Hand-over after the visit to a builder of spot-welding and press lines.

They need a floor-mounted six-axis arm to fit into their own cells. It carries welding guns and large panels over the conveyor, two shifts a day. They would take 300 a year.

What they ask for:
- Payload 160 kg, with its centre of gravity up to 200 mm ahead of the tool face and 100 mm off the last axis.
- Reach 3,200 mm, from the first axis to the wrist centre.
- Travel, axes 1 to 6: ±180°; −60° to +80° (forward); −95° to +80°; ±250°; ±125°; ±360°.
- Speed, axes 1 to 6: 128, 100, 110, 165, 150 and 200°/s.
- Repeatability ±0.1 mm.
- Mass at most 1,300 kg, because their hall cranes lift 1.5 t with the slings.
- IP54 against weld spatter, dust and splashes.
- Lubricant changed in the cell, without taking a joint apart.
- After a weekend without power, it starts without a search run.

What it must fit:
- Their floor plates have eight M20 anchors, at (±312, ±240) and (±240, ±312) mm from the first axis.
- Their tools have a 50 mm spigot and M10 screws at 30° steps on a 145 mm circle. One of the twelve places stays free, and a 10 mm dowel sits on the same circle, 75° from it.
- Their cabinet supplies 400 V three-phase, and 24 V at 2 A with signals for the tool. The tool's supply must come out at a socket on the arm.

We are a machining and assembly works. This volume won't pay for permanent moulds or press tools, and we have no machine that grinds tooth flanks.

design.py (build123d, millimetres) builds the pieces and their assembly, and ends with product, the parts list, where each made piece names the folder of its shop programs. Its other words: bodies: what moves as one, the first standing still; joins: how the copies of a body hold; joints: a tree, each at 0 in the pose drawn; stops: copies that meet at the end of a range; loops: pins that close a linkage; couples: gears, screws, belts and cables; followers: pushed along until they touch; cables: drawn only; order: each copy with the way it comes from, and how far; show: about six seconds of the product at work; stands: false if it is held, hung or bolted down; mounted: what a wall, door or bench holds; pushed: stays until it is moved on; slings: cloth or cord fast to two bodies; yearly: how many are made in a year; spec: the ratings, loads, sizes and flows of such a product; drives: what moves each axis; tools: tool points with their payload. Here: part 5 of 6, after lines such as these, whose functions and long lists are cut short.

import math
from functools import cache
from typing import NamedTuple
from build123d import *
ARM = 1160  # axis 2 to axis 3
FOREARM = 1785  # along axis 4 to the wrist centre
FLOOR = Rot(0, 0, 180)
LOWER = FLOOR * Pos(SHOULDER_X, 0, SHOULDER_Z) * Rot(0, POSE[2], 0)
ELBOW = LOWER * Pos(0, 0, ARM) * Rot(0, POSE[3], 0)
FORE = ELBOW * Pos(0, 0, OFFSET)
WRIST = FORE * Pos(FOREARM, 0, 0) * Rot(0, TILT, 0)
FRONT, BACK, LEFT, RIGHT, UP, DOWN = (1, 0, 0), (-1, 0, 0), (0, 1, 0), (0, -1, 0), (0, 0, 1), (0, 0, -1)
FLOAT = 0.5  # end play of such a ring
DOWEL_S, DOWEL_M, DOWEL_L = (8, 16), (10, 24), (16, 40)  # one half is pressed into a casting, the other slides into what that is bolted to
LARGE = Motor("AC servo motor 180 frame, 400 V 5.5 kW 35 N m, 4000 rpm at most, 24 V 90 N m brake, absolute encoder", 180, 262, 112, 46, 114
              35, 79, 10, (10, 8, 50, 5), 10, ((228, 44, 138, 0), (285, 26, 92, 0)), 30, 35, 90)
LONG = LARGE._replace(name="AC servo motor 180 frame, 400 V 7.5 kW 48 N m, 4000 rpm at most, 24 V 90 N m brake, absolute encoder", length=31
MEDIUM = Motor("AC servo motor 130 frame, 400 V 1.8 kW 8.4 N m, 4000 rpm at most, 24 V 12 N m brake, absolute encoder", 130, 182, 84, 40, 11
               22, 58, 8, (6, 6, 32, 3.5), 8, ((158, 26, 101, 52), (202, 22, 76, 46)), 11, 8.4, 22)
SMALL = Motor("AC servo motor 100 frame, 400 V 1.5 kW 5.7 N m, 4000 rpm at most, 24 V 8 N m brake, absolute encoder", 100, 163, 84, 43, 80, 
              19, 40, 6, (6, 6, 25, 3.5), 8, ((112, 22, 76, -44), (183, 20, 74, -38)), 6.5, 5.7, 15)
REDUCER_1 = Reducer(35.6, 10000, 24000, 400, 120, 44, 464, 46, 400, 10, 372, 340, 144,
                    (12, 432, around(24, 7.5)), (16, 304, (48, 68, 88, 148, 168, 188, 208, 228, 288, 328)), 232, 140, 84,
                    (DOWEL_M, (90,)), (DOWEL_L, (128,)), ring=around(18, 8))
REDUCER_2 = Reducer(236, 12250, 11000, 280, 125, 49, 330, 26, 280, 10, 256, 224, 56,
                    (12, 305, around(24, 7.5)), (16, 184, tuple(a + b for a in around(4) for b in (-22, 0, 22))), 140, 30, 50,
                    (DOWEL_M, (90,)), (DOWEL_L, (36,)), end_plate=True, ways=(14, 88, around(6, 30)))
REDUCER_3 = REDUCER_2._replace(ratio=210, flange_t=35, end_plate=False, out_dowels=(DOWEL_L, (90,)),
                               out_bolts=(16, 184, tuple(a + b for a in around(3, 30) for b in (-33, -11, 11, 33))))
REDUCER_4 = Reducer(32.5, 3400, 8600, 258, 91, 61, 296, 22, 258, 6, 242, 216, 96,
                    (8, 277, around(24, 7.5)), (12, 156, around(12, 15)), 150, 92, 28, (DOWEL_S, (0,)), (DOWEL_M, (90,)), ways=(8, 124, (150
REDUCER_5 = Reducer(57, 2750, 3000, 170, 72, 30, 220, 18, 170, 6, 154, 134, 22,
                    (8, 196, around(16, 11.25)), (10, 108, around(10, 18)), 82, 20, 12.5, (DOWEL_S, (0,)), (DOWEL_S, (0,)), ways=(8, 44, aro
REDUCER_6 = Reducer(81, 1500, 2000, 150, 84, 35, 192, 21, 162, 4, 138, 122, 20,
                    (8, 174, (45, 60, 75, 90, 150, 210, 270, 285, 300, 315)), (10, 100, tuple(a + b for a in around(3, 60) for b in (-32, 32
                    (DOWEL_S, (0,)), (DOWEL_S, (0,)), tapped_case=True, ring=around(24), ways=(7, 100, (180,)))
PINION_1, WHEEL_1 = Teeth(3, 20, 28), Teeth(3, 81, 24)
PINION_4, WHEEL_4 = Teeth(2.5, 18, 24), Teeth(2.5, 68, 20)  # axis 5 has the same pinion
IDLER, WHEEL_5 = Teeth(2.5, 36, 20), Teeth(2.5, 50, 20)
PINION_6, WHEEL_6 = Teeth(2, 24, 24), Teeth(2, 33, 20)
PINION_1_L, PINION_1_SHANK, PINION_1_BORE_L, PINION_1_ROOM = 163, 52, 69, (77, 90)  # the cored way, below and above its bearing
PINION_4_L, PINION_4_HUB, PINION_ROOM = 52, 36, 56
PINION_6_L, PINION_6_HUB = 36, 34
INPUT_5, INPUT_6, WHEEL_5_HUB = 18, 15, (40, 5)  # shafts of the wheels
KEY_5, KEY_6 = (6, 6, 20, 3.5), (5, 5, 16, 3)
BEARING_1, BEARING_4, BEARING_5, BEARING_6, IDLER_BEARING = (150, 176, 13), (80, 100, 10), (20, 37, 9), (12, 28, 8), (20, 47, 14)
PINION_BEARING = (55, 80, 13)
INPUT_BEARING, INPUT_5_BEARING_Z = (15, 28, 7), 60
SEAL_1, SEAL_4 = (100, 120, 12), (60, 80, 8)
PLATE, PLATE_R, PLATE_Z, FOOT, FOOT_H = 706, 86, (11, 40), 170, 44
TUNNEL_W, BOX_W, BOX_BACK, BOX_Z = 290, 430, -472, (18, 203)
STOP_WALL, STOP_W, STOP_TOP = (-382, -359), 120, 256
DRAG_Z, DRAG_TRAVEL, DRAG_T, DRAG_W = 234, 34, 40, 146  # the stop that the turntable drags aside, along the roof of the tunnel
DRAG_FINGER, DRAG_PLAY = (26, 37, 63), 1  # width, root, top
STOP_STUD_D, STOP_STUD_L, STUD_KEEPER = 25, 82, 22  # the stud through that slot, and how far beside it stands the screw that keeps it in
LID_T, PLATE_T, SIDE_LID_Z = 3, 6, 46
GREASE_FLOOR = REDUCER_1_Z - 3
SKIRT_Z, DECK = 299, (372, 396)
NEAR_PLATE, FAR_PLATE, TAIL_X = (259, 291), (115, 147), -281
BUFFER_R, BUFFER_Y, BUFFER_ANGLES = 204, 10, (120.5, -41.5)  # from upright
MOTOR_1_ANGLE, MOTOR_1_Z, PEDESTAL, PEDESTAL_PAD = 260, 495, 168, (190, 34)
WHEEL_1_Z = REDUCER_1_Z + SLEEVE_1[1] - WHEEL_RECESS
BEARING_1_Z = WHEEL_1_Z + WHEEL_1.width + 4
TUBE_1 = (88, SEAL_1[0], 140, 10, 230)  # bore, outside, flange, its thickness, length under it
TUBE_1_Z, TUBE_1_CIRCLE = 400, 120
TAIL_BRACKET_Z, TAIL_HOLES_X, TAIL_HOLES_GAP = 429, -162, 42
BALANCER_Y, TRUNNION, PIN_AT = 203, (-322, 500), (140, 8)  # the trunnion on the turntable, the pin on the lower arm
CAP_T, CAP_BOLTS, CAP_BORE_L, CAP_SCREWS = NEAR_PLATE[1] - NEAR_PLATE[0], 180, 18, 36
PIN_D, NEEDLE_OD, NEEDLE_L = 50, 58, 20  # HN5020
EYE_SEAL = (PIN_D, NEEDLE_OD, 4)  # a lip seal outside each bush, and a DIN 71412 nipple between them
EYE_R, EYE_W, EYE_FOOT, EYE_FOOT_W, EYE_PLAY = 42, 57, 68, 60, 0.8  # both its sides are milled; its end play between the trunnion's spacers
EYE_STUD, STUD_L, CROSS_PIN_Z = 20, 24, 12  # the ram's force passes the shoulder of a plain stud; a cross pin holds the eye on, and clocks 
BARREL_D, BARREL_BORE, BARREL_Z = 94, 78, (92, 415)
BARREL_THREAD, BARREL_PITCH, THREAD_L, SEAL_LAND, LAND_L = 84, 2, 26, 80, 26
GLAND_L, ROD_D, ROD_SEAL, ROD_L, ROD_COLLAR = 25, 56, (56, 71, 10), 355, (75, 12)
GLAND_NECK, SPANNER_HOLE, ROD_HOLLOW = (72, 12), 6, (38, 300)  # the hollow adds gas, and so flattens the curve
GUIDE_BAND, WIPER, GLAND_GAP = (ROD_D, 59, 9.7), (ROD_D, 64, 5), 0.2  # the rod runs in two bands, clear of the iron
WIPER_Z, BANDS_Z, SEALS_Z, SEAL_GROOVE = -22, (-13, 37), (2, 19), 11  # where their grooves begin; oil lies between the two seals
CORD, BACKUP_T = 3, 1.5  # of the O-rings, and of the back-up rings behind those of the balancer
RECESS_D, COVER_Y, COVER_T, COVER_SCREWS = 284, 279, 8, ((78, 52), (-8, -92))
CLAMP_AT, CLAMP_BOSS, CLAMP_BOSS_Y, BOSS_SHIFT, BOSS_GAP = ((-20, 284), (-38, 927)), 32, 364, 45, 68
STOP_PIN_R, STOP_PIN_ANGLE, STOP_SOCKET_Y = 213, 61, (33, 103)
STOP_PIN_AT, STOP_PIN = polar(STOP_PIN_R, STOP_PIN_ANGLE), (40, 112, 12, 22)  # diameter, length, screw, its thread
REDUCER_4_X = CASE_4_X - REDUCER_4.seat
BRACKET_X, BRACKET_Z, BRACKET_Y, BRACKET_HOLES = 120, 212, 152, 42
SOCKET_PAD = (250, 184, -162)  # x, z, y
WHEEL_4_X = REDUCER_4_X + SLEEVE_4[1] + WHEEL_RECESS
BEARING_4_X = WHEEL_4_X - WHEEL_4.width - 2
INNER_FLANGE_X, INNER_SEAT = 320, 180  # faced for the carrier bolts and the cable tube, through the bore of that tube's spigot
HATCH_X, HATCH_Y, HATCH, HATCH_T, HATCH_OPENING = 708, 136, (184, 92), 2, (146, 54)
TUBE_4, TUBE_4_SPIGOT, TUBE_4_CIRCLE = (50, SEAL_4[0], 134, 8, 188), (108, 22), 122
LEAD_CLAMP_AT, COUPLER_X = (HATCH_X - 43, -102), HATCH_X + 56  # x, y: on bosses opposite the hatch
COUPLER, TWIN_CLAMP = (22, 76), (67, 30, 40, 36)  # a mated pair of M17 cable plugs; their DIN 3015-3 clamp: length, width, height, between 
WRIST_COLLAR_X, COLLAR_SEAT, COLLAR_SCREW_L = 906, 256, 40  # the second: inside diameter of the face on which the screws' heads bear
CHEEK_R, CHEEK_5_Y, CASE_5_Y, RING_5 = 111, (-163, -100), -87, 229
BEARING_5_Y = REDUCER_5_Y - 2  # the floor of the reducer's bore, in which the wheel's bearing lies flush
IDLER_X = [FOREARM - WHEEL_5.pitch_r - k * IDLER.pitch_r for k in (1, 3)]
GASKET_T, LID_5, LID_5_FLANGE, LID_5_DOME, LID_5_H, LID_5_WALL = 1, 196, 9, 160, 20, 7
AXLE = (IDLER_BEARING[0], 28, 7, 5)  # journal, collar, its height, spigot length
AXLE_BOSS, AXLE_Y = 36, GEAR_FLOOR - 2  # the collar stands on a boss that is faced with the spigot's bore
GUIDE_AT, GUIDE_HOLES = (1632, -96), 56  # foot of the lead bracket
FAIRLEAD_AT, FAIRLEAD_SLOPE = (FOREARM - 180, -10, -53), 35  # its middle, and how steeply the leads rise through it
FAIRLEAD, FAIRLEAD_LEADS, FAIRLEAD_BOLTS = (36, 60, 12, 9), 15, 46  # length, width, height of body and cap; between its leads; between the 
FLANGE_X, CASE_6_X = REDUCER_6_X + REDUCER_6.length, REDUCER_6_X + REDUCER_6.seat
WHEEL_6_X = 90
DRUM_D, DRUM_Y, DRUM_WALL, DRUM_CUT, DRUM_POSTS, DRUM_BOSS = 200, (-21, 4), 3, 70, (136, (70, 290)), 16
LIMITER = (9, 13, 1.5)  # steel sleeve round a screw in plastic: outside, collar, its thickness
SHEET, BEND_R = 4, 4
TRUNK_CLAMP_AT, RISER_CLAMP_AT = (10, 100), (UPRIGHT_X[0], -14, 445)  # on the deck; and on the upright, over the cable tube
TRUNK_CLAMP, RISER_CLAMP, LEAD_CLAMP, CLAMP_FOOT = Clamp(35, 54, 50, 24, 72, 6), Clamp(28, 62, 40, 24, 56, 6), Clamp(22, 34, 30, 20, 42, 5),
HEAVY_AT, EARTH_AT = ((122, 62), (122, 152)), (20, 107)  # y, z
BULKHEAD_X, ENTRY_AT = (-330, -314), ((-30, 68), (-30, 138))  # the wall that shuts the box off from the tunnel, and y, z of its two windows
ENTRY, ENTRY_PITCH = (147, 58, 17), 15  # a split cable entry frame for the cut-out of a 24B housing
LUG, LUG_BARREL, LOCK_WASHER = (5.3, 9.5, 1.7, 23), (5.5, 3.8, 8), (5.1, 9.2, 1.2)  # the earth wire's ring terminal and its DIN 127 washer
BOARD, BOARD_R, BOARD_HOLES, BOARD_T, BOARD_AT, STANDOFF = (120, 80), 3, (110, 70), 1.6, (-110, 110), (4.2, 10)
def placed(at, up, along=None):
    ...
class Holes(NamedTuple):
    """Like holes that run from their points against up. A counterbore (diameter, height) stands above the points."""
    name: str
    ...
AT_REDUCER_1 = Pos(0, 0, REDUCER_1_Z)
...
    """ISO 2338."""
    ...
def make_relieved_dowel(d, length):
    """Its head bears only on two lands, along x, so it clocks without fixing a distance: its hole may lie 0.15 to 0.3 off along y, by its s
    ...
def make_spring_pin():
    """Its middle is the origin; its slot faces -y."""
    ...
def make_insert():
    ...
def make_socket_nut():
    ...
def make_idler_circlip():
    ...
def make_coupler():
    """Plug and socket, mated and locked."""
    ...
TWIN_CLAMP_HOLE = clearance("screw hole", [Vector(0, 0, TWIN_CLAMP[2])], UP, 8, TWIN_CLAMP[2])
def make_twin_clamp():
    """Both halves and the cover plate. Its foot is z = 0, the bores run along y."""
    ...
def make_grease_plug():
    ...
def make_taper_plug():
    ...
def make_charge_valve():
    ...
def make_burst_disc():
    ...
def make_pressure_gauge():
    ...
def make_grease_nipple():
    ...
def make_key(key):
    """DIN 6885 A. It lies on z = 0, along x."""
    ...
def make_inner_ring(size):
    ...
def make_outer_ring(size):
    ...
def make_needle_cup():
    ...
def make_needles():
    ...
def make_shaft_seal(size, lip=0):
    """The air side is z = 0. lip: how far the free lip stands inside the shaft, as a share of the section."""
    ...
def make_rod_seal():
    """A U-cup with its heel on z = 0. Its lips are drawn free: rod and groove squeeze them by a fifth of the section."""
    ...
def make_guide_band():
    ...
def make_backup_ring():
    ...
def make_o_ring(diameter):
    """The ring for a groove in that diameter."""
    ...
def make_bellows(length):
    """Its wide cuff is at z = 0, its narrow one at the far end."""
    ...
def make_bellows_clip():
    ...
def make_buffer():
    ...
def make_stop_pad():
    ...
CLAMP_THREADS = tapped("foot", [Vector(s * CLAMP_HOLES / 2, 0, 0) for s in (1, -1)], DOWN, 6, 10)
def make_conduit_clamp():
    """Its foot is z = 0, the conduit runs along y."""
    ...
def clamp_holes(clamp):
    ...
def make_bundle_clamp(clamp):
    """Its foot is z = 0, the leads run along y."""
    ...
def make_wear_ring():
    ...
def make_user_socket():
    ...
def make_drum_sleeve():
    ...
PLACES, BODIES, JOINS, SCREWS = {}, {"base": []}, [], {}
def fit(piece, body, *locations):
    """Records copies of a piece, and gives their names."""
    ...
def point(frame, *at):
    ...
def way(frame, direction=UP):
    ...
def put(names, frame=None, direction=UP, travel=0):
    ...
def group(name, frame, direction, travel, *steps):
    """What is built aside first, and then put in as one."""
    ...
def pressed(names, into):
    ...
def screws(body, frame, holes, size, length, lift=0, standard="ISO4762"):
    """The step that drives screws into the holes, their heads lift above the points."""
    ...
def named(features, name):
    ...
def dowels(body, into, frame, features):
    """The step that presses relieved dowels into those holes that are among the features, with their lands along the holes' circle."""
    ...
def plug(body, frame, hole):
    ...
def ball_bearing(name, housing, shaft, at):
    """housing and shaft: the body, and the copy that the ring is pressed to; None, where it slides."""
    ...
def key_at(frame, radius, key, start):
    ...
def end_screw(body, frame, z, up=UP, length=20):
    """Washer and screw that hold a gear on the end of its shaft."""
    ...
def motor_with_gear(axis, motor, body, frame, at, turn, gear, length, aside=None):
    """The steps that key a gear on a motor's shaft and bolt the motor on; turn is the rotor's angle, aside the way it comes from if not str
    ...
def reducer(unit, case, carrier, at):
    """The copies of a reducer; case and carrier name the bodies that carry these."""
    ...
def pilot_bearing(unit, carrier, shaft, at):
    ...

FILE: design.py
def case_bolts(unit, body, at, length):
    return screws(body, at, case_holes(unit), unit.case_bolts[0], length)


def cable_tube(piece, tube, body, at, holes, size, length, travel):
    return [*group(piece.lower(), at, UP, travel, put(fit(piece, body, at)), sprung_in(f"{piece} O-ring", body, at * Pos(0, 0, -TUBE_RING))), screws(body, at, holes, size, length)]


def lid(body, at, gasket, piece):
    return [put(fit(gasket, body, at), at, UP, 40), put(fit(piece, body, at * Pos(0, 0, GASKET_T)), at, UP, 60)]


def strip_holes(strip, first, lift):
    spots = [strip.spot(hole, lift) for hole in strip.holes[first:first + 2]]
    return Holes("holes", [s.origin for s in spots], tuple(spots[0].z_dir * math.copysign(1, lift)), 0, 0)


def clamp_on(body, at):
    """A conduit clamp, and its screws from behind the sheet."""
    return [put(fit("Conduit clamp", body, at), at, UP, 30), screws(body, at, CLAMP_THREADS, 6, 12, SHEET)]


def bundle_clamp(piece, clamp, body, at, length, reach, **way_in):
    return [{"put": fit(piece, body, at), **way_in}, screws(body, at, clamp_holes(clamp), clamp.screw, length) | {"travel": reach}]


def needle_bearings(eye, body, pin, at):
    """From each side of an eye a bush and a seal, whose lip lets old grease out; then the nipple."""
    steps = []
    for side in (at, at * Rot(180, 0, 0)):
        seal = side * Pos(0, 0, EYE_W / 2 - 1 - EYE_SEAL[2])
        bush = seal * Pos(0, 0, -FLOAT - NEEDLE_L)
        steps += [put(pressed(fit("Needle bearing cup", body, bush), eye) + fit("Needle bearing needles", pin, bush), side, UP, 40),
                  put(pressed(fit("Eye seal", body, seal), eye), side, UP, 15)]
    return [*steps, put(fit("Grease nipple", body, at * placed(EYE_NIPPLE.points[0], EYE_NIPPLE.up)), at, EYE_NIPPLE.up, 15)]


def sprung_in(piece, body, *places):
    """Rings that are opened or folded to go into their grooves."""
    return {"put": fit(piece, body, *places), "in_place": "opened"}


def spigot_rings(at):
    return [sprung_in("Back-up ring", "balancer barrel", at * Pos(0, 0, SPIGOT_RING - GROOVE_W / 2 - BACKUP_T)), sprung_in("Balancer O-ring", "balancer barrel", at * Pos(0, 0, SPIGOT_RING))]


MOTOR_NAMES = {LARGE: "Large motor", LONG: "Long motor", MEDIUM: "Medium motor", SMALL: "Small motor"}
REDUCER_NAMES = {REDUCER_1: "Base reducer", REDUCER_2: "Shoulder reducer", REDUCER_3: "Elbow reducer", REDUCER_4: "Roll reducer", REDUCER_5: "Tilt reducer", REDUCER_6: "Flange reducer"}
UNIT_1, UNIT_2, UNIT_3, UNIT_4, UNIT_5, UNIT_6 = FLOOR * AT_REDUCER_1, LOWER * AT_REDUCER_2, ELBOW * AT_REDUCER_3, ELBOW * AT_REDUCER_4, FORE * AT_REDUCER_5, WRIST * AT_REDUCER_6
CARRIER_2, CARRIER_3, CARRIER_5 = FLOOR * AT_CARRIER_2, LOWER * AT_CARRIER_3, WRIST * AT_CARRIER_5


def turned_unit(unit, case, carrier, case_at, carrier_at):
    """A reducer whose carrier stands turned against its case."""
    names = reducer(unit, case, carrier, case_at)
    for name in names:
        piece, number = name.rsplit("-", 1)
        if name in BODIES[carrier]:
            PLACES[piece][int(number) - 1] = carrier_at * case_at.inverse() * PLACES[piece][int(number) - 1]
    return names


# ---- axis 1
MESH_1 = Rot(0, 0, MOTOR_1_ANGLE + 180 / WHEEL_1.count)
AT_WHEEL_1 = FLOOR * Pos(0, 0, WHEEL_1_Z) * MESH_1
AT_TRUNK_CLAMP = FLOOR * Pos(*TRUNK_CLAMP_AT, DECK[1])
AT_DOG = FLOOR * placed((0, 0, SKIRT_Z), DOWN)
AT_STUD = FLOOR * placed(BASE_STOP[0].points[0], FRONT)

AT_DRAG = FLOOR * placed((STOP_WALL[1] + DRAG_PLAY, 0, DRAG_Z), FRONT)
JOINS += [[f"Stop pad-{k}", "Drag stop-1", "glue"] for k in (1, 2)]
ORDER = [
    put(fit("Base", "base", FLOOR)),
    plug("base", FLOOR, BASE_PORT),
    dowels("base", "Base-1", FLOOR, BASE_SEATS),
    *group("drag stop", FLOOR, UP, 80,
           put(fit("Drag stop", "drag stop", AT_DRAG)),
           put(fit("Stop pad", "drag stop", *[AT_DRAG * Pos(s * DRAG_PAD_X, 0) for s in (1, -1)]), AT_DRAG, UP, DRAG_T + 10)),
    put(fit("Stop stud", "base", AT_STUD), FLOOR, BACK, STOP_STUD_L + 10),
    *end_screw("base", AT_STUD * Pos(STUD_KEEPER, 0), 0, DOWN, 16),
    put(pressed(fit("Base tube seal", "base", FLOOR * Pos(0, 0, GREASE_FLOOR - SEAL_1[2] - 1)), "Base-1"), FLOOR, UP, 80),
    put(reducer(REDUCER_1, "base", "turntable", UNIT_1) + fit("Base reducer sleeve", "centre gear 1", UNIT_1 * MESH_1)
        + pilot_bearing(REDUCER_1, "turntable", "centre gear 1", UNIT_1), FLOOR, UP, 100),
    case_bolts(REDUCER_1, "base", UNIT_1, 50),
    put(fit("Base wheel", "centre gear 1", AT_WHEEL_1), FLOOR, UP, 30),
    screws("centre gear 1", AT_WHEEL_1, WHEEL_1_HOLES, 8, 30),
    put(ball_bearing("Base wheel bearing", ("turntable", None), ("centre gear 1", "Base wheel-1"), FLOOR * Pos(0, 0, BEARING_1_Z)), FLOOR, UP, 30),
    *group("turntable", FLOOR, UP, 150,
           put(fit("Turntable", "turntable", FLOOR)),
           put(fit("Stop dog", "turntable", AT_DOG), FLOOR, DOWN, 30),
           screws("turntable", AT_DOG, DOG_HOLES, 12, 45),
           *[dowels("turntable", "Turntable-1", FLOOR, features) for features in (TABLE_UNDER, TABLE_CUP)],
           *[put(fit("Buffer", "turntable", at), at, UP, 25) for at in [FLOOR * buffer_plane(a).location for a in BUFFER_ANGLES]]),
    screws("turntable", FLOOR, named(TABLE_TOP, "carrier bolts"), 16, 100),
    screws("turntable", FLOOR, named(TABLE_TOP, "carrier bolts under the motor"), 16, 100),
    *[plug("turntable", FLOOR, hole) for hole in (TABLE_PORT, TABLE_OUTLET[1])],
    *cable_tube("Base cable tube", TUBE_1, "turntable", FLOOR * Pos(0, 0, TUBE_1_Z), TUBE_1_HOLES, 6, 20, 480),
    *bundle_clamp("Trunk clamp", TRUNK_CLAMP, "turntable", AT_TRUNK_CLAMP, 16, 260, path=[way(FLOOR, (0, 0, 20))]),
    *bundle_clamp("Riser clamp", RISER_CLAMP, "turntable", FLOOR * placed(RISER_CLAMP_AT, BACK), 16, 260, path=[way(FLOOR, (-20, 0, 0))]),
    *motor_with_gear(1, LARGE, "turntable", FLOOR, AT_MOTOR_1, 0, "Base pinion", PINION_1_L)]

# ---- axis 2
AT_STOP_PIN = LOWER * placed((STOP_PIN_AT[0], STOP_SOCKET_Y[1], STOP_PIN_AT[1]), RIGHT)
ORDER += [
    *group("lower arm", FLOOR, LEFT, 420,
           put(fit("Lower arm", "lower arm", LOWER)),
           *[dowels("lower arm", "Lower arm-1", LOWER, features) for features in (ARM_SHOULDER, ARM_ELBOW)],
           *[put(fit("Buffer", "lower arm", at), at, UP, 25) for at in [LOWER * seat.location for seat in BUFFERS_3]],
           put(turned_unit(REDUCER_2, "lower arm", "turntable", UNIT_2, CARRIER_2), LOWER, RIGHT, 120),
           case_bolts(REDUCER_2, "lower arm", UNIT_2, 30),
           put(fit("Stop pin", "lower arm", AT_STOP_PIN), LOWER, RIGHT, 90),
           screws("lower arm", AT_STOP_PIN, Holes("pin", [Vector(0, 0, STOP_PIN_SEAT)], UP, 12, 0), STOP_PIN[2], 100),
           plug("lower arm", LOWER, ARM_PORT)),
    screws("turntable", FLOOR, named(TABLE_MOTOR, "carrier bolts"), 16, 60),
    *motor_with_gear(2, LONG, "turntable", FLOOR, AT_MOTOR_2, 0, "Shoulder input gear", INPUT_2_L)]

# ---- axes 3 and 4
MESH_4 = Rot(0, 0, 180 + 180 / WHEEL_4.count)
AT_WHEEL_4 = UNIT_4 * MESH_4 * placed((0, 0, WHEEL_4_X - REDUCER_4_X), DOWN)
AT_TWIN_CLAMP = FORE * placed((COUPLER_X, LEAD_CLAMP_AT[1], 0), LEFT, UP)
COUPLERS = [Vector(COUPLER_X, LEAD_CLAMP_AT[1] + TWIN_CLAMP[2] / 2, s * TWIN_CLAMP[3] / 2) for s in (1, -1)]
JOINT_HOLES = named(SPACER_FRONT, "dowel holes")
AT_COVER = LOWER * placed((0, COVER_Y - COVER_T, ARM), LEFT)
ORDER += [
    *group("elbow", ELBOW, RIGHT, 260,
           put(fit("Elbow housing", "elbow", ELBOW)),
           *[dowels("elbow", "Elbow housing-1", ELBOW, features) for features in (ELBOW_RING, ELBOW_BARREL)],
           put(pressed(fit("Roll tube seal", "elbow", FORE * placed((BEARING_4_X - BEARING_4[2] - SEAL_4[2] - 4, 0, 0), FRONT)), "Elbow housing-1"), FORE, FRONT, 170),
           *group("roll drive", FORE, FRONT, 160,
                  put(reducer(REDUCER_4, "elbow", "forearm", UNIT_4) + fit("Roll reducer sleeve", "centre gear 4", UNIT_4 * MESH_4)
                      + pilot_bearing(REDUCER_4, "forearm", "centre gear 4", UNIT_4)),
                  put(fit("Roll wheel", "centre gear 4", AT_WHEEL_4), FORE, BACK, 30),
                  screws("centre gear 4", AT_WHEEL_4, WHEEL_4_HOLES, 6, 20),
                  put(ball_bearing("Roll wheel bearing", ("elbow", None), ("centre gear 4", "Roll wheel-1"), FORE * placed((BEARING_4_X, 0, 0), BACK)), FORE, BACK, 20)),
           case_bolts(REDUCER_4, "elbow", UNIT_4, 30),
           *motor_with_gear(4, MEDIUM, "elbow", ELBOW, AT_MOTOR_4, 180, "Wrist pinion", PINION_4_L),
           *[plug("elbow", ELBOW, hole) for hole in (ELBOW_INLET, ELBOW_OUTLET)],
           put(turned_unit(REDUCER_3, "elbow", "lower arm", UNIT_3, CARRIER_3), ELBOW, LEFT, 120),
           case_bolts(REDUCER_3, "elbow", UNIT_3, 40)),
    screws("lower arm", LOWER, named(ARM_RECESS, "carrier bolts"), 16, 55),
    plug("lower arm", LOWER, ARM_RECESS[-1]),
    put(fit("Elbow cover", "lower arm", AT_COVER), LOWER, LEFT, 90),
    screws("lower arm", LOWER, named(ARM_RECESS, "cover screws"), 8, 20, COVER_T, "ISO10642"),
    *motor_with_gear(3, LARGE, "elbow", ELBOW, AT_MOTOR_3, 0, "Elbow input gear", INPUT_3_L),
    *group("spacer tube", FORE, FRONT, 60,
           put(fit("Spacer tube", "forearm", FORE)),
           *[dowels("forearm", "Spacer tube-1", FORE, features) for features in (SPACER_REAR, [JOINT_HOLES._replace(points=JOINT_HOLES.points[1:])])],
           put(pressed(fit("Dowel 8x16", "forearm", FORE * placed(JOINT_HOLES.points[0], FRONT) * Pos(0, 0, -DOWEL_S[1] / 2)), "Spacer tube-1"), FORE, FRONT, DOWEL_S[1]),
           plug("forearm", FORE, SPACER_OUTLET[1])),
    screws("forearm", FORE, SPACER_BOLTS, 12, 45),
    *cable_tube("Roll cable tube", TUBE_4, "forearm", FORE * ALONG.offset(INNER_FLANGE_X).location, TUBE_4_HOLES, 5, 16, 780),
    *bundle_clamp("Lead clamp", LEAD_CLAMP, "forearm", FORE * placed((*LEAD_CLAMP_AT, 0), LEFT, UP), 16, 280, path=[way(FORE, (0, 60, 0)), way(FORE, (260, 0, 0))]),
    {"group": "couplers", "steps": [
        put(fit("Coupler clamp", "forearm", AT_TWIN_CLAMP)),
        *[put(fit(piece, "forearm", FORE * placed(at, FRONT)), FORE, FRONT, COUPLER[1]) for piece, at in zip(("Power coupler", "Signal coupler"), COUPLERS)]]},
    {"put": ["@couplers"], "path": [way(FORE, (0, 80, 0)), way(FORE, (200, 0, 0))]},
    screws("forearm", AT_TWIN_CLAMP, TWIN_CLAMP_HOLE, 8, 50) | {"travel": 280}]
JOINS += [[f"{kind} coupler-1", "Coupler clamp-1", "clamp"] for kind in ("Power", "Signal")]

# ---- axis 5
AXLES = [FORE * placed((x, AXLE_Y, 0), RIGHT) for x in IDLER_X]
SHAFT_5 = UNIT_5 * Rot(0, 0, 180 / WHEEL_5.count)
AT_LID_5 = FORE * placed((LID_5_MID, CHEEK_5_Y[0], 0), RIGHT)
AT_LEAD_BRACKET = FORE * placed((*GUIDE_AT, 0), LEFT, BACK)
AT_FAIRLEAD = FORE * Pos(FAIRLEAD_AT)


def idler(k):
    body, axle = f"idler {k + 1}", AXLES[k]
    wheel = axle * Pos(0, 0, AXLE[2] - IDLER_LIP) * Rot(0, 0, k * 180 / IDLER.count)
    JOINS.append([f"Idler circlip-{k + 1}", f"Idler-{k + 1}", "snap"])
    return [put(fit("Idler axle", "forearm", axle), axle, UP, 30),
            *group(body, axle, UP, 40, put(fit("Idler", body, wheel)),
                   put(ball_bearing("Idler bearing", (body, f"Idler-{k + 1}"), ("forearm", f"Idler axle-{k + 1}"), axle * Pos(0, 0, AXLE[2])), axle, UP, 25),
                   put(fit("Idler circlip", body, wheel * Pos(0, 0, CIRCLIP_Z)), axle, UP, 15)),
            *end_screw("forearm", axle, AXLE[2] + IDLER_BEARING[2], length=45)]


def collar_screws(side):
    """The upper or the lower half of the ring, which is laid in behind the collar from that side."""
    step = screws("forearm", FORE, COLLAR_HOLES._replace(points=[p for p in COLLAR_HOLES.points if side * p.Z > 0]), 8, COLLAR_SCREW_L)
    return {"put": step["put"], "path": [way(FORE, (-COLLAR_SCREW_L - 5, 0, 0)), way(FORE, (0, 0, side * 200))]}


ORDER += [
    *group("wrist", FORE, FRONT, 60,
           put(fit("Wrist body", "forearm", FORE)),
           dowels("forearm", "Wrist body-1", FORE, WRIST_INSIDE),
           *group("tilt drive", FORE, LEFT, 280,
                  put(turned_unit(REDUCER_5, "forearm", "tilt", UNIT_5, CARRIER_5) + fit("Tilt reducer input", "input 5", SHAFT_5)
                      + pilot_bearing(REDUCER_5, "tilt", "input 5", UNIT_5)),
                  put(ball_bearing("Tilt wheel bearing", ("forearm", None), ("input 5", "Tilt reducer input-1"), FORE * placed((FOREARM, BEARING_5_Y, 0), RIGHT)), FORE, RIGHT, 45)),
           case_bolts(REDUCER_5, "forearm", UNIT_5, 25),
           put(fit("Tilt wheel key", "input 5", key_at(SHAFT_5, INPUT_5 / 2, KEY_5, KEY_5_Z)), SHAFT_5, FRONT, 12),
           put(fit("Tilt wheel", "input 5", SHAFT_5 * placed((0, 0, WHEEL_5_Z), DOWN)), FORE, RIGHT, 40),
           *end_screw("input 5", SHAFT_5, WHEEL_5_Z - WHEEL_5_L, DOWN),
           *idler(0), *idler(1),
           *motor_with_gear(5, MEDIUM, "forearm", FORE, AT_MOTOR_5, 180, "Wrist pinion", PINION_4_L),
           *group("lead bracket", FORE, LEFT, 260,
                  put(fit("Fairlead", "forearm", AT_FAIRLEAD)),
                  *[put(pressed(fit("Insert", "forearm", *[AT_FAIRLEAD * placed(p, holes.up) for p in holes.points]), "Fairlead-1"), FORE, holes.up, 15) for holes in FAIRLEAD_INSERTS],
                  put(fit("Lead bracket", "forearm", AT_LEAD_BRACKET), FORE, BACK, 20),
                  screws("forearm", AT_FAIRLEAD, FAIRLEAD_INSERTS[0], 5, 12, SHEET)),
           screws("forearm", AT_LEAD_BRACKET, strip_holes(LEAD_BRACKET, 0, MID), 8, 16),
           *lid("forearm", AT_LID_5, "Gear gasket", "Gear cover"),
           screws("forearm", AT_LID_5, LID_HOLES[0], 6, 20, GASKET_T),
           plug("forearm", AT_LID_5 * Pos(0, 0, GASKET_T), LID_HOLES[1])),
    *[collar_screws(side) for side in (1, -1)]]

# ---- axis 6
SHAFT_6 = UNIT_6 * Rot(0, 0, 180 / WHEEL_6.count)
AT_DRUM = WRIST * placed((0, DRUM_Y[0], 0), LEFT)
AT_FLANGE = WRIST * ALONG.offset(FLANGE_X).location
ORDER += [
    *group("hand", WRIST, LEFT, 260,
           put(fit("Tilt housing", "tilt", WRIST)),
           *[dowels("tilt", "Tilt housing-1", WRIST, features) for features in (TILT_FOOT, TILT_FRONT)],
           *group("flange drive", WRIST, FRONT, 100,
                  put(reducer(REDUCER_6, "tilt", "flange", UNIT_6) + fit("Flange reducer input", "input 6", SHAFT_6) + pilot_bearing(REDUCER_6, "flange", "input 6", UNIT_6)),
                  put(fit("Flange wheel key", "input 6", key_at(SHAFT_6, INPUT_6 / 2, KEY_6, KEY_6_Z)), SHAFT_6, FRONT, 12),
                  put(pressed(fit("Flange wheel", "input 6", SHAFT_6 * placed((0, 0, WHEEL_6_Z), DOWN)), "Flange reducer input-1"), WRIST, BACK, 40),
                  put(ball_bearing("Flange wheel bearing", ("tilt", None), ("input 6", "Flange reducer input-1"), WRIST * placed((WHEEL_6_X - 2, 0, 0), BACK)), WRIST, BACK, 20)),
           screws("tilt", WRIST, TILT_SCREWS, 8, 55),
           *[plug("tilt", WRIST, hole) for hole in (TILT_TOP[-1], TILT_OUTLET[1])]),
    screws("tilt", WRIST, named(TILT_TOP, "carrier bolts"), 10, 30),
    put(fit("Cable drum", "tilt", AT_DRUM), WRIST, LEFT, 160),
    put(fit("Drum lid", "tilt", AT_DRUM), WRIST, LEFT, 160),
    put(fit("Drum sleeve", "tilt", *[WRIST * placed(p, LEFT) for p in named(TILT_TOP, "drum screws").points]), WRIST, LEFT, 45),
    screws("tilt", WRIST, named(TILT_TOP, "drum screws"), 6, 35, DRUM_SEAT + LIMITER[2]),
    *motor_with_gear(6, SMALL, "tilt", WRIST, AT_MOTOR_6, -90, "Flange pinion", PINION_6_L, (0, 160, 0)),
    put(fit("Fairlead cap", "forearm", AT_FAIRLEAD), FORE, FAIRLEAD_INSERTS[1].up, 20),
    screws("forearm", AT_FAIRLEAD, FAIRLEAD_INSERTS[1], 5, 16, FAIRLEAD[3]),
    *group("tool flange", WRIST, FRONT, 30, put(fit("Tool flange", "flange", AT_FLANGE)), dowels("flange", "Tool flange-1", AT_FLANGE, [FLANGE_DOWEL])),
    screws("flange", AT_FLANGE, FLANGE_HOLES[0], 10, 25),
    plug("flange", AT_FLANGE, FLANGE_PORT)]

# ---- balancer: z runs from the pin on the arm to the trunnion
PIN_POINT, TRUNNION_POINT = Vector(point(LOWER, PIN_AT[0], BALANCER_Y, PIN_AT[1])), Vector(point(FLOOR, TRUNNION[0], BALANCER_Y, TRUNNION[1]))
SPAN = (TRUNNION_POINT - PIN_POINT).length
RAM = placed(PIN_POINT, TRUNNION_POINT - PIN_POINT, Vector(way(FLOOR, LEFT)).cross(TRUNNION_POINT - PIN_POINT))
AT_BARREL, AT_GLAND, AT_ROD = RAM * Pos(0, 0, BARREL_Z[0]), RAM * placed((0, 0, BARREL_Z[1]), DOWN), RAM * placed((0, 0, SPAN - EYE_FOOT), DOWN)
EYES = RAM * placed((0, 0, 0), LEFT, UP), RAM * placed((0, 0, SPAN), LEFT, DOWN)
BELLOWS_Z = BARREL_Z[1] + GLAND_L - GLAND_NECK[1]
BELLOWS_L = round(SPAN - EYE_FOOT - BELLOWS_Z) - 7
CAPS = [FLOOR * placed((TRUNNION[0], y, TRUNNION[1]), side) for y, side in ((NEAR_PLATE[0], LEFT), (FAR_PLATE[1], RIGHT))]
AT_PIN = LOWER * placed(PIN, LEFT)

ORDER += [
    *group("balancer", RAM, UP, 850,
           put(fit("Balancer barrel", "balancer barrel", AT_BARREL)),
           *group("plug", RAM, DOWN, 70, put(fit("Balancer plug", "balancer barrel", AT_BARREL)), *spigot_rings(AT_BARREL)),
           put(fit("Balancer ram", "balancer ram", AT_ROD), RAM, UP, 130),
           *group("gland", RAM, UP, 350, put(fit("Balancer gland", "balancer barrel", AT_GLAND)), *spigot_rings(AT_GLAND),
                  sprung_in("Rod seal", "balancer barrel", *[AT_GLAND * Pos(0, 0, z) for z in SEALS_Z]),
                  sprung_in("Guide band", "balancer barrel", *[AT_GLAND * Pos(0, 0, z + 0.1) for z in BANDS_Z]),
                  sprung_in("Rod wiper", "balancer barrel", AT_GLAND * placed((0, 0, WIPER_Z + WIPER[2]), DOWN))),
           put(fit("Bellows", "balancer ram", RAM * Pos(0, 0, BELLOWS_Z)), RAM, UP, 280),
           put(fit("Bellows clip", "balancer ram", RAM * Pos(0, 0, BELLOWS_Z + BELLOWS_L - 9)), RAM, UP, 40),
           *[put(fit(piece, "balancer barrel", AT_BARREL * placed(hole.points[0], hole.up)), RAM, hole.up, 20) for piece, hole in zip(("Charge valve", "Pressure gauge", "Burst disc"), VALVE_PORTS)],
           put(fit("Balancer eye", "balancer barrel", EYES[0]), RAM, DOWN, 30),
           put(fit("Balancer eye", "balancer ram", EYES[1]), RAM, UP, 30),
           *[put(pressed(fit("Cross pin", body, at * Pos(EYE_FOOT - CROSS_PIN_Z, 0)), f"Balancer eye-{k + 1}"), at, UP, EYE_W + 5)
             for k, (body, at) in enumerate(zip(("balancer barrel", "balancer ram"), EYES))],
           *needle_bearings("Balancer eye-1", "balancer barrel", "lower arm", EYES[0]),
           *needle_bearings("Balancer eye-2", "balancer ram", "turntable", EYES[1]),
           put(fit("Trunnion pin", "turntable", CAPS[1] * placed((0, 0, CAP_BORE_L - 0.1), DOWN) * Rot(0, 0, 90)), FLOOR, LEFT, 130),
           *[step for cap in CAPS for step in (
               put(fit("Trunnion spacer", "turntable", cap * placed((0, 0, 0), DOWN)), cap, UP, 50),
               put(fit("Trunnion cap", "turntable", cap), cap, UP, 30),
               screws("turntable", cap, CAP_FACE_HOLES[0], 6, 20))]),
    *[screws("turntable", cap, CAP_BOLT_HOLES, 16, 35) for cap in CAPS],
    put(fit("Front pin", "lower arm", AT_PIN), LOWER, LEFT, 190),
    screws("lower arm", AT_PIN, PIN_HOLES, 6, 12)]
JOINS.append(["Bellows clip-1", "Bellows-1", "clamp"])
pressed(["Rod seal-1", "Rod seal-2", "Rod wiper-1"], "Balancer gland-1")

# ---- harness fittings and lids
AT_TAIL_BRACKET = FLOOR * placed((TAIL_HOLES_X, NEAR_PLATE[1], TAIL_BRACKET_Z), LEFT)
AT_ELBOW_BRACKET = ELBOW * placed((BRACKET_X, BRACKET_Y, BRACKET_Z), LEFT, UP)
AT_SOCKET_BRACKET = ELBOW * placed((SOCKET_PAD[0], SOCKET_PAD[2], SOCKET_PAD[1]), RIGHT)
CLAMP_PLATES = [LOWER * placed((x, CLAMP_BOSS_Y, z), LEFT, side) for (x, z), side in zip(CLAMP_AT, (BACK, FRONT))]
AT_USER_SOCKET = AT_SOCKET_BRACKET * SOCKET_BRACKET.spot(SOCKET_BRACKET.holes[2], -MID).location * Rot(180, 0, 0)
AT_BOX, AT_SIDE = FLOOR * placed((BOX_BACK - GASKET_T - PLATE_T, 0, 0), FRONT), FLOOR * placed((0, -PLATE / 2, 0), RIGHT)
AT_HATCH = FORE * placed((HATCH_X, HATCH_Y, 0), LEFT)
AT_BATTERY_LID = AT_BOX * Pos(*BOARD_AT, -GASKET_T - LID_T)
AT_BOARD = AT_BATTERY_LID * Pos(0, 0, STANDOFF[1])
ENTRIES = [FLOOR * placed((BULKHEAD_X[0], *at), BACK, RIGHT) for at in ENTRY_AT]
HEAVY = [AT_BOX * placed((*at, 0), DOWN) for at in HEAVY_AT]
RINGS = ((246, 430, 655), (-58, 408, 1208))  # wear rings on the conduit's two loops


def strip_clamp(at, strip):
    """The clamp stands on the underside of the last leg, between two holes."""
    leg, along, *_ = strip.holes[2]
    return at * strip.spot((leg, along, 0, 0), -MID).location * Rot(180, 0, 90)


def earth_point(at, length):
    """A lug on bare metal, under a lock washer and a screw of its own."""
    return [put(fit("Earth lug", "base", at), at, UP, 20), put(fit("Earth lock washer", "base", at * Pos(0, 0, LUG[2])), at, UP, 20),
            screws("base", at, Holes("lug", [Vector(0, 0, LUG[2] + LOCK_WASHER[2])], UP, 5, 0), 5, length)]


TAIL_CLAMP, ELBOW_CLAMP = strip_clamp(AT_TAIL_BRACKET, TAIL_BRACKET), strip_clamp(AT_ELBOW_BRACKET, ELBOW_BRACKET)
ORDER += [
    *group("tail clamp", FLOOR, LEFT, 60, put(fit("Tail bracket", "turntable", AT_TAIL_BRACKET)), *clamp_on("turntable", TAIL_CLAMP)),
    screws("turntable", AT_TAIL_BRACKET, strip_holes(TAIL_BRACKET, 0, MID), 8, 16),
    *[step for k, at in enumerate(CLAMP_PLATES) for step in (
        *group(f"arm clamp {k + 1}", LOWER, LEFT, 40, put(fit("Clamp plate", "lower arm", at)), *clamp_on("lower arm", at * Pos(0, 0, SHEET))),
        screws("lower arm", LOWER, Holes("bosses", CLAMP_BOSSES[k], LEFT, 8, 0), 8, 16, SHEET))],
    *group("elbow clamp", ELBOW, LEFT, 120, put(fit("Elbow bracket", "elbow", AT_ELBOW_BRACKET)), *clamp_on("elbow", ELBOW_CLAMP)),
    screws("elbow", AT_ELBOW_BRACKET, strip_holes(ELBOW_BRACKET, 0, MID), 8, 16),
    put(fit("Socket bracket", "elbow", AT_SOCKET_BRACKET), ELBOW, RIGHT, 40),
    screws("elbow", AT_SOCKET_BRACKET, strip_holes(SOCKET_BRACKET, 0, MID), 6, 12),
    put(fit("User socket", "elbow", AT_USER_SOCKET), AT_USER_SOCKET, UP, 20),
    put(fit("Socket nut", "elbow", AT_USER_SOCKET * placed((0, 0, -SHEET), DOWN)), AT_USER_SOCKET, DOWN, 12),
    *[put(fit("Wear ring", f"protector {k + 1}", frame * Pos(RINGS[k])), frame, LEFT, 100) for k, frame in enumerate((FLOOR, LOWER))],
    *lid("forearm", AT_HATCH, "Hatch gasket", "Hatch"),
    screws("forearm", FORE, SPACER_HATCH[1], 5, 12, GASKET_T + HATCH_T, "ISO7380"),
    *lid("base", AT_SIDE, "Side gasket", "Side lid"),
    screws("base", FLOOR, BASE_SIDE[1], 6, 12, GASKET_T + LID_T),
    *earth_point(FLOOR * placed(BASE_EARTH.points[0], BACK, DOWN), 12),
    *[put(fit(piece, "base", at), FLOOR, BACK, 170) for piece, at in zip(("Power entry", "Signal entry"), ENTRIES)],
    screws("base", FLOOR, BASE_ENTRIES, 4, 25, ENTRY[2]),
    put(fit("Box gasket", "base", AT_BOX * Pos(0, 0, PLATE_T)), FLOOR, BACK, 30),
    *group("connector plate", FLOOR, BACK, 200,
           put(fit("Connector plate", "base", AT_BOX)),
           *earth_point(AT_BOX * Pos(*EARTH_AT, PLATE_T), 8),
           *[put(fit(piece, "base", at), FLOOR, BACK, 40) for piece, at in zip(("Power socket", "Signal socket"), HEAVY)],
           screws("base", AT_BOX, PLATE_HOLES[0]._replace(up=DOWN), 4, 10, PLATE_T + 5)),
    screws("base", FLOOR, BASE_BACK[1], 6, 16, GASKET_T + PLATE_T),
    put(fit("Battery gasket", "base", AT_BATTERY_LID * Pos(0, 0, LID_T)), FLOOR, BACK, 30),
    *group("battery lid", FLOOR, BACK, 60,
           put(fit("Battery lid", "base", AT_BATTERY_LID)),
           put(pressed(fit("Standoff", "base", *[AT_BATTERY_LID * Pos(*p) for p in pattern(BOARD_HOLES)]), "Battery lid-1"), FLOOR, BACK, 20),
           put(fit("Battery board", "base", AT_BOARD), FLOOR, FRONT, 30),
           screws("base", AT_BOARD, Holes("board", [Vector(*p, BOARD_T) for p in pattern(BOARD_HOLES)], UP, 3, 0), 3, 6)),
    screws("base", AT_BOX, named(PLATE_HOLES, "lid screws")._replace(up=DOWN), 5, 10, PLATE_T + GASKET_T + LID_T)]


def copies(name, piece):
    return [place * piece for place in PLACES[name]]


if __name__ == "__main__":
    assembly = Compound(children=[
        PLACES["Base"][0] * make_base(),  # Base-1
        *copies("Taper plug", make_taper_plug()),  # Taper plug
        *copies("Relieved dowel 10x24", make_relieved_dowel(*DOWEL_M)),  # Relieved dowel 10x24
        PLACES["Drag stop"][0] * make_drag_stop(),  # Drag stop-1
        *copies("Stop pad", make_stop_pad()),  # Stop pad
        PLACES["Stop stud"][0] * make_stop_stud(),  # Stop stud-1
        *copies("End washer", make_end_washer()),  # End washer
        PLACES["Button screw M8x16"][0] * make_screw("ISO7380", 8, 16),  # Button screw M8x16-1
        PLACES["Base tube seal"][0] * make_shaft_seal(SEAL_1),  # Base tube seal-1
        PLACES["Base reducer case"][0] * make_reducer_case(REDUCER_1),  # Base reducer case-1
        PLACES["Base reducer carrier"][0] * make_reducer_carrier(REDUCER_1),  # Base reducer carrier-1
        *copies("Base reducer main bearing", make_reducer_bearing(REDUCER_1)),  # Base reducer main bearing
        *copies("Base reducer crank", make_reducer_crank(REDUCER_1)),  # Base reducer crank
        *copies("Base reducer disc", make_reducer_disc(REDUCER_1)),  # Base reducer disc
        PLACES["Base reducer seal"][0] * make_reducer_seal(REDUCER_1),  # Base reducer seal-1
        PLACES["Base reducer O-ring"][0] * make_o_ring(REDUCER_1.body),  # Base reducer O-ring-1
        PLACES["Base reducer sleeve"][0] * make_base_sleeve(),  # Base reducer sleeve-1
        PLACES["Base reducer pilot bearing outer ring"][0] * make_outer_ring(BEARING_1),  # Base reducer pilot bearing outer ring-1
        PLACES["Base reducer pilot bearing inner ring"][0] * make_inner_ring(BEARING_1),  # Base reducer pilot bearing inner ring-1
        *copies("Cap screw M12x50", make_screw("ISO4762", 12, 50)),  # Cap screw M12x50
        PLACES["Base wheel"][0] * make_base_wheel(),  # Base wheel-1
        *copies("Cap screw M8x30", make_screw("ISO4762", 8, 30)),  # Cap screw M8x30
        PLACES["Base wheel bearing outer ring"][0] * make_outer_ring(BEARING_1),  # Base wheel bearing outer ring-1
        PLACES["Base wheel bearing inner ring"][0] * make_inner_ring(BEARING_1),  # Base wheel bearing inner ring-1
        PLACES["Turntable"][0] * make_turntable(),  # Turntable-1
        PLACES["Stop dog"][0] * make_stop_dog(),  # Stop dog-1
        *copies("Cap screw M12x45", make_screw("ISO4762", 12, 45)),  # Cap screw M12x45
        *copies("Relieved dowel 16x40", make_relieved_dowel(*DOWEL_L)),  # Relieved dowel 16x40
        *copies("Buffer", make_buffer()),  # Buffer
        *copies("Cap screw M16x100", make_screw("ISO4762", 16, 100)),  # Cap screw M16x100
        *copies("Grease plug", make_grease_plug()),  # Grease plug
        PLACES["Base cable tube"][0] * make_base_cable_tube(),  # Base cable tube-1
        PLACES["Base cable tube O-ring"][0] * make_o_ring(TUBE_1[1]),  # Base cable tube O-ring-1
        *copies("Cap screw M6x20", make_screw("ISO4762", 6, 20)),  # Cap screw M6x20
        PLACES["Trunk clamp"][0] * make_bundle_clamp(TRUNK_CLAMP),  # Trunk clamp-1
        *copies("Cap screw M6x16", make_screw("ISO4762", 6, 16)),  # Cap screw M6x16
        PLACES["Riser clamp"][0] * make_bundle_clamp(RISER_CLAMP),  # Riser clamp-1
        *copies("Large motor housing", make_motor_housing(LARGE)),  # Large motor housing
        *copies("Large motor cap", make_motor_cap(LARGE)),  # Large motor cap
        *copies("Large motor stator", make_motor_stator(LARGE)),  # Large motor stator
        *copies("Large motor brake", make_motor_brake(LARGE)),  # Large motor brake
        *copies("Large motor encoder", make_motor_encoder(LARGE)),  # Large motor encoder
        *copies("Large motor front bearing", make_motor_bearing(LARGE, True)),  # Large motor front bearing
        *copies("Large motor rear bearing", make_motor_bearing(LARGE, False)),  # Large motor rear bearing
        *copies("Large motor seal", make_motor_seal(LARGE)),  # Large motor seal
        *copies("Large motor rotor", make_motor_rotor(LARGE)),  # Large motor rotor
        *copies("Large motor key", make_key(LARGE.key)),  # Large motor key
        PLACES["Base pinion"][0] * make_base_pinion(),  # Base pinion-1
        PLACES["Pinion bearing outer ring"][0] * make_outer_ring(PINION_BEARING),  # Pinion bearing outer ring-1
        PLACES["Pinion bearing inner ring"][0] * make_inner_ring(PINION_BEARING),  # Pinion bearing inner ring-1
        *copies("Cap screw M10x100", make_screw("ISO4762", 10, 100)),  # Cap screw M10x100
        *copies("Cap screw M12x40", make_screw("ISO4762", 12, 40)),  # Cap screw M12x40
        PLACES["Lower arm"][0] * make_lower_arm(),  # Lower arm-1
        PLACES["Shoulder reducer case"][0] * make_reducer_case(REDUCER_2),  # Shoulder reducer case-1
        PLACES["Shoulder reducer carrier"][0] * make_reducer_carrier(REDUCER_2),  # Shoulder reducer carrier-1
        *copies("Shoulder reducer main bearing", make_reducer_bearing(REDUCER_2)),  # Shoulder reducer main bearing
        *copies("Shoulder reducer crank", make_reducer_crank(REDUCER_2)),  # Shoulder reducer crank
        *copies("Shoulder reducer disc", make_reducer_disc(REDUCER_2)),  # Shoulder reducer disc
        PLACES["Shoulder reducer seal"][0] * make_reducer_seal(REDUCER_2),  # Shoulder reducer seal-1
        PLACES["Shoulder reducer O-ring"][0] * make_o_ring(REDUCER_2.body),  # Shoulder reducer O-ring-1
        *copies("Cap screw M12x30", make_screw("ISO4762", 12, 30)),  # Cap screw M12x30
        PLACES["Stop pin"][0] * make_stop_pin(),  # Stop pin-1
        PLACES["Cap screw M12x100"][0] * make_screw("ISO4762", 12, 100),  # Cap screw M12x100-1
        *copies("Cap screw M16x60", make_screw("ISO4762", 16, 60)),  # Cap screw M16x60
        PLACES["Long motor housing"][0] * make_motor_housing(LONG),  # Long motor housing-1
        PLACES["Long motor cap"][0] * make_motor_cap(LONG),  # Long motor cap-1
        PLACES["Long motor stator"][0] * make_motor_stator(LONG),  # Long motor stator-1
        PLACES["Long motor brake"][0] * make_motor_brake(LONG),  # Long motor brake-1
        PLACES["Long motor encoder"][0] * make_motor_encoder(LONG),  # Long motor encoder-1
        PLACES["Long motor front bearing"][0] * make_motor_bearing(LONG, True),  # Long motor front bearing-1
        PLACES["Long motor rear bearing"][0] * make_motor_bearing(LONG, False),  # Long motor rear bearing-1
        PLACES["Long motor seal"][0] * make_motor_seal(LONG),  # Long motor seal-1
        PLACES["Long motor rotor"][0] * make_motor_rotor(LONG),  # Long motor rotor-1
        PLACES["Long motor key"][0] * make_key(LONG.key),  # Long motor key-1
        PLACES["Shoulder input gear"][0] * make_shoulder_input(),  # Shoulder input gear-1
        PLACES["Elbow housing"][0] * make_elbow_housing(),  # Elbow housing-1
        *copies("Relieved dowel", make_relieved_dowel(*DOWEL_S)),  # Relieved dowel
        PLACES["Roll tube seal"][0] * make_shaft_seal(SEAL_4),  # Roll tube seal-1
        PLACES["Roll reducer case"][0] * make_reducer_case(REDUCER_4),  # Roll reducer case-1
        PLACES["Roll reducer carrier"][0] * make_reducer_carrier(REDUCER_4),  # Roll reducer carrier-1
        *copies("Roll reducer main bearing", make_reducer_bearing(REDUCER_4)),  # Roll reducer main bearing
        *copies("Roll reducer crank", make_reducer_crank(REDUCER_4)),  # Roll reducer crank
        *copies("Roll reducer disc", make_reducer_disc(REDUCER_4)),  # Roll reducer disc
        PLACES["Roll reducer seal"][0] * make_reducer_seal(REDUCER_4),  # Roll reducer seal-1
        PLACES["Roll reducer O-ring"][0] * make_o_ring(REDUCER_4.body),  # Roll reducer O-ring-1
        PLACES["Roll reducer sleeve"][0] * make_roll_sleeve(),  # Roll reducer sleeve-1
        PLACES["Roll reducer pilot bearing outer ring"][0] * make_outer_ring(BEARING_4),  # Roll reducer pilot bearing outer ring-1
        PLACES["Roll reducer pilot bearing inner ring"][0] * make_inner_ring(BEARING_4),  # Roll reducer pilot bearing inner ring-1
        PLACES["Roll wheel"][0] * make_roll_wheel(),  # Roll wheel-1
        PLACES["Roll wheel bearing outer ring"][0] * make_outer_ring(BEARING_4),  # Roll wheel bearing outer ring-1
        PLACES["Roll wheel bearing inner ring"][0] * make_inner_ring(BEARING_4),  # Roll wheel bearing inner ring-1
        *copies("Medium motor housing", make_motor_housing(MEDIUM)),  # Medium motor housing
        *copies("Medium motor cap", make_motor_cap(MEDIUM)),  # Medium motor cap
        *copies("Medium motor stator", make_motor_stator(MEDIUM)),  # Medium motor stator
        *copies("Medium motor brake", make_motor_brake(MEDIUM)),  # Medium motor brake
        *copies("Medium motor encoder", make_motor_encoder(MEDIUM)),  # Medium motor encoder
        *copies("Medium motor front bearing", make_motor_bearing(MEDIUM, True)),  # Medium motor front bearing
        *copies("Medium motor rear bearing", make_motor_bearing(MEDIUM, False)),  # Medium motor rear bearing
        *copies("Medium motor seal", make_motor_seal(MEDIUM)),  # Medium motor seal
        *copies("Medium motor rotor", make_motor_rotor(MEDIUM)),  # Medium motor rotor
        *copies("Medium motor key", make_key(MEDIUM.key)),  # Medium motor key
        *copies("Wrist pinion", make_wrist_pinion()),  # Wrist pinion
        *copies("Button screw M8x20", make_screw("ISO7380", 8, 20)),  # Button screw M8x20
        *copies("Cap screw M8x25", make_screw("ISO4762", 8, 25)),  # Cap screw M8x25
        PLACES["Elbow reducer case"][0] * make_reducer_case(REDUCER_3),  # Elbow reducer case-1
        PLACES["Elbow reducer carrier"][0] * make_reducer_carrier(REDUCER_3),  # Elbow reducer carrier-1
        *copies("Elbow reducer main bearing", make_reducer_bearing(REDUCER_3)),  # Elbow reducer main bearing
        *copies("Elbow reducer crank", make_reducer_crank(REDUCER_3)),  # Elbow reducer crank
        *copies("Elbow reducer disc", make_reducer_disc(REDUCER_3)),  # Elbow reducer disc
        PLACES["Elbow reducer seal"][0] * make_reducer_seal(REDUCER_3),  # Elbow reducer seal-1
        PLACES["Elbow reducer O-ring"][0] * make_o_ring(REDUCER_3.body),  # Elbow reducer O-ring-1
        *copies("Cap screw M16x55", make_screw("ISO4762", 16, 55)),  # Cap screw M16x55
        PLACES["Elbow cover"][0] * make_elbow_cover(),  # Elbow cover-1
        *copies("Countersunk screw M8x20", make_screw("ISO10642", 8, 20)),  # Countersunk screw M8x20
        PLACES["Elbow input gear"][0] * make_elbow_input(),  # Elbow input gear-1
        PLACES["Cap screw M10x40"][0] * make_screw("ISO4762", 10, 40),  # Cap screw M10x40-1
        PLACES["Spacer tube"][0] * make_spacer_tube(),  # Spacer tube-1
        PLACES["Dowel 8x16"][0] * make_dowel(*DOWEL_S),  # Dowel 8x16-1
        PLACES["Roll cable tube"][0] * make_roll_cable_tube(),  # Roll cable tube-1
        PLACES["Roll cable tube O-ring"][0] * make_o_ring(TUBE_4_SPIGOT[0]),  # Roll cable tube O-ring-1
        *copies("Cap screw M5x16", make_screw("ISO4762", 5, 16)),  # Cap screw M5x16
        PLACES["Lead clamp"][0] * make_bundle_clamp(LEAD_CLAMP),  # Lead clamp-1
        PLACES["Coupler clamp"][0] * make_twin_clamp(),  # Coupler clamp-1
        PLACES["Power coupler"][0] * make_coupler(),  # Power coupler-1
        PLACES["Signal coupler"][0] * make_coupler(),  # Signal coupler-1
        PLACES["Cap screw M8x50"][0] * make_screw("ISO4762", 8, 50),  # Cap screw M8x50-1
        PLACES["Wrist body"][0] * make_wrist_body(),  # Wrist body-1
        PLACES["Tilt reducer case"][0] * make_reducer_case(REDUCER_5),  # Tilt reducer case-1
        PLACES["Tilt reducer carrier"][0] * make_reducer_carrier(REDUCER_5),  # Tilt reducer carrier-1
        *copies("Tilt reducer main bearing", make_reducer_bearing(REDUCER_5)),  # Tilt reducer main bearing
        *copies("Tilt reducer crank", make_reducer_crank(REDUCER_5)),  # Tilt reducer crank
        *copies("Tilt reducer disc", make_reducer_disc(REDUCER_5)),  # Tilt reducer disc
        PLACES["Tilt reducer seal"][0] * make_reducer_seal(REDUCER_5),  # Tilt reducer seal-1
        PLACES["Tilt reducer O-ring"][0] * make_o_ring(REDUCER_5.body),  # Tilt reducer O-ring-1
        PLACES["Tilt reducer input"][0] * make_tilt_input(),  # Tilt reducer input-1
        PLACES["Tilt reducer pilot bearing outer ring"][0] * make_outer_ring(INPUT_BEARING),  # Tilt reducer pilot bearing outer ring-1
        PLACES["Tilt reducer pilot bearing inner ring"][0] * make_inner_ring(INPUT_BEARING),  # Tilt reducer pilot bearing inner ring-1
        PLACES["Tilt wheel bearing outer ring"][0] * make_outer_ring(BEARING_5),  # Tilt wheel bearing outer ring-1
        PLACES["Tilt wheel bearing inner ring"][0] * make_inner_ring(BEARING_5),  # Tilt wheel bearing inner ring-1
        PLACES["Tilt wheel key"][0] * make_key(KEY_5),  # Tilt wheel key-1
        PLACES["Tilt wheel"][0] * make_tilt_wheel(),  # Tilt wheel-1
        *copies("Idler axle", make_idler_axle()),  # Idler axle
        *copies("Idler", make_idler()),  # Idler
        *copies("Idler bearing outer ring", make_outer_ring(IDLER_BEARING)),  # Idler bearing outer ring
        *copies("Idler bearing inner ring", make_inner_ring(IDLER_BEARING)),  # Idler bearing inner ring
        *copies("Idler circlip", make_idler_circlip()),  # Idler circlip
        *copies("Button screw M8x45", make_screw("ISO7380", 8, 45)),  # Button screw M8x45
        PLACES["Fairlead"][0] * make_fairlead(),  # Fairlead-1
        *copies("Insert", make_insert()),  # Insert
        PLACES["Lead bracket"][0] * make_lead_bracket(),  # Lead bracket-1
        *copies("Cap screw M5x12", make_screw("ISO4762", 5, 12)),  # Cap screw M5x12
        *copies("Cap screw M8x16", make_screw("ISO4762", 8, 16)),  # Cap screw M8x16
        PLACES["Gear gasket"][0] * make_gear_gasket(),  # Gear gasket-1
        PLACES["Gear cover"][0] * make_gear_cover(),  # Gear cover-1
        *copies("Cap screw M8x40", make_screw("ISO4762", 8, 40)),  # Cap screw M8x40
        PLACES["Tilt housing"][0] * make_tilt_housing(),  # Tilt housing-1
        PLACES["Flange reducer case"][0] * make_reducer_case(REDUCER_6),  # Flange reducer case-1
        PLACES["Flange reducer carrier"][0] * make_reducer_carrier(REDUCER_6),  # Flange reducer carrier-1
        *copies("Flange reducer main bearing", make_reducer_bearing(REDUCER_6)),  # Flange reducer main bearing
        *copies("Flange reducer crank", make_reducer_crank(REDUCER_6)),  # Flange reducer crank
        *copies("Flange reducer disc", make_reducer_disc(REDUCER_6)),  # Flange reducer disc
        PLACES["Flange reducer seal"][0] * make_reducer_seal(REDUCER_6),  # Flange reducer seal-1
        PLACES["Flange reducer O-ring"][0] * make_o_ring(REDUCER_6.body),  # Flange reducer O-ring-1
        PLACES["Flange reducer input"][0] * make_flange_input(),  # Flange reducer input-1
        PLACES["Flange reducer pilot bearing outer ring"][0] * make_outer_ring(INPUT_BEARING),  # Flange reducer pilot bearing outer ring-1
        PLACES["Flange reducer pilot bearing inner ring"][0] * make_inner_ring(INPUT_BEARING),  # Flange reducer pilot bearing inner ring-1
        PLACES["Flange wheel key"][0] * make_key(KEY_6),  # Flange wheel key-1
        PLACES["Flange wheel"][0] * make_flange_wheel(),  # Flange wheel-1
        PLACES["Flange wheel bearing outer ring"][0] * make_outer_ring(BEARING_6),  # Flange wheel bearing outer ring-1
        PLACES["Flange wheel bearing inner ring"][0] * make_inner_ring(BEARING_6),  # Flange wheel bearing inner ring-1
        *copies("Cap screw M8x55", make_screw("ISO4762", 8, 55)),  # Cap screw M8x55
        *copies("Cap screw M10x30", make_screw("ISO4762", 10, 30)),  # Cap screw M10x30
        PLACES["Cable drum"][0] * make_cable_drum(),  # Cable drum-1
        PLACES["Drum lid"][0] * make_drum_lid(),  # Drum lid-1
        *copies("Drum sleeve", make_drum_sleeve()),  # Drum sleeve
        *copies("Cap screw M6x35", make_screw("ISO4762", 6, 35)),  # Cap screw M6x35
        PLACES["Small motor housing"][0] * make_motor_housing(SMALL),  # Small motor housing-1
        PLACES["Small motor cap"][0] * make_motor_cap(SMALL),  # Small motor cap-1
        PLACES["Small motor stator"][0] * make_motor_stator(SMALL),  # Small motor stator-1
        PLACES["Small motor brake"][0] * make_motor_brake(SMALL),  # Small motor brake-1
        PLACES["Small motor encoder"][0] * make_motor_encoder(SMALL),  # Small motor encoder-1
        PLACES["Small motor front bearing"][0] * make_motor_bearing(SMALL, True),  # Small motor front bearing-1
        PLACES["Small motor rear bearing"][0] * make_motor_bearing(SMALL, False),  # Small motor rear bearing-1
        PLACES["Small motor seal"][0] * make_motor_seal(SMALL),  # Small motor seal-1
        PLACES["Small motor rotor"][0] * make_motor_rotor(SMALL),  # Small motor rotor-1
        PLACES["Small motor key"][0] * make_key(SMALL.key),  # Small motor key-1
        PLACES["Flange pinion"][0] * make_flange_pinion(),  # Flange pinion-1
        PLACES["Fairlead cap"][0] * make_fairlead_cap(),  # Fairlead cap-1
        PLACES["Tool flange"][0] * make_tool_flange(),  # Tool flange-1
        *copies("Cap screw M10x25", make_screw("ISO4762", 10, 25)),  # Cap screw M10x25
        PLACES["Balancer barrel"][0] * make_balancer_barrel(),  # Balancer barrel-1
        PLACES["Balancer plug"][0] * make_balancer_plug(),  # Balancer plug-1
        *copies("Back-up ring", make_backup_ring()),  # Back-up ring
        *copies("Balancer O-ring", make_o_ring(SEAL_LAND)),  # Balancer O-ring
        PLACES["Balancer ram"][0] * make_balancer_ram(),  # Balancer ram-1
        PLACES["Balancer gland"][0] * make_balancer_gland(),  # Balancer gland-1
        *copies("Rod seal", make_rod_seal()),  # Rod seal
        *copies("Guide band", make_guide_band()),  # Guide band
        PLACES["Rod wiper"][0] * make_shaft_seal(WIPER, 0.1),  # Rod wiper-1
        PLACES["Bellows"][0] * make_bellows(BELLOWS_L),  # Bellows-1
        PLACES["Bellows clip"][0] * make_bellows_clip(),  # Bellows clip-1
        PLACES["Charge valve"][0] * make_charge_valve(),  # Charge valve-1
        PLACES["Pressure gauge"][0] * make_pressure_gauge(),  # Pressure gauge-1
        PLACES["Burst disc"][0] * make_burst_disc(),  # Burst disc-1
        *copies("Balancer eye", make_balancer_eye()),  # Balancer eye
        *copies("Cross pin", make_spring_pin()),  # Cross pin
        *copies("Needle bearing cup", make_needle_cup()),  # Needle bearing cup
        *copies("Needle bearing needles", make_needles()),  # Needle bearing needles
        *copies("Eye seal", make_shaft_seal(EYE_SEAL)),  # Eye seal
        *copies("Grease nipple", make_grease_nipple()),  # Grease nipple
        PLACES["Trunnion pin"][0] * make_trunnion_pin(),  # Trunnion pin-1
        *copies("Trunnion spacer", make_trunnion_spacer()),  # Trunnion spacer
        *copies("Trunnion cap", make_trunnion_cap()),  # Trunnion cap
        *copies("Cap screw M16x35", make_screw("ISO4762", 16, 35)),  # Cap screw M16x35
        PLACES["Front pin"][0] * make_front_pin(),  # Front pin-1
        *copies("Cap screw M6x12", make_screw("ISO4762", 6, 12)),  # Cap screw M6x12
        PLACES["Tail bracket"][0] * make_tail_bracket(),  # Tail bracket-1
        *copies("Conduit clamp", make_conduit_clamp()),  # Conduit clamp
        *copies("Clamp plate", make_clamp_plate()),  # Clamp plate
        PLACES["Elbow bracket"][0] * make_elbow_bracket(),  # Elbow bracket-1
        PLACES["Socket bracket"][0] * make_socket_bracket(),  # Socket bracket-1
        PLACES["User socket"][0] * make_user_socket(),  # User socket-1
        PLACES["Socket nut"][0] * make_socket_nut(),  # Socket nut-1
        *copies("Wear ring", make_wear_ring()),  # Wear ring
        PLACES["Hatch gasket"][0] * make_hatch_gasket(),  # Hatch gasket-1
        PLACES["Hatch"][0] * make_hatch(),  # Hatch-1
        *copies("Button screw M5x12", make_screw("ISO7380", 5, 12)),  # Button screw M5x12
        PLACES["Side gasket"][0] * make_side_gasket(),  # Side gasket-1
        PLACES["Side lid"][0] * make_side_lid(),  # Side lid-1
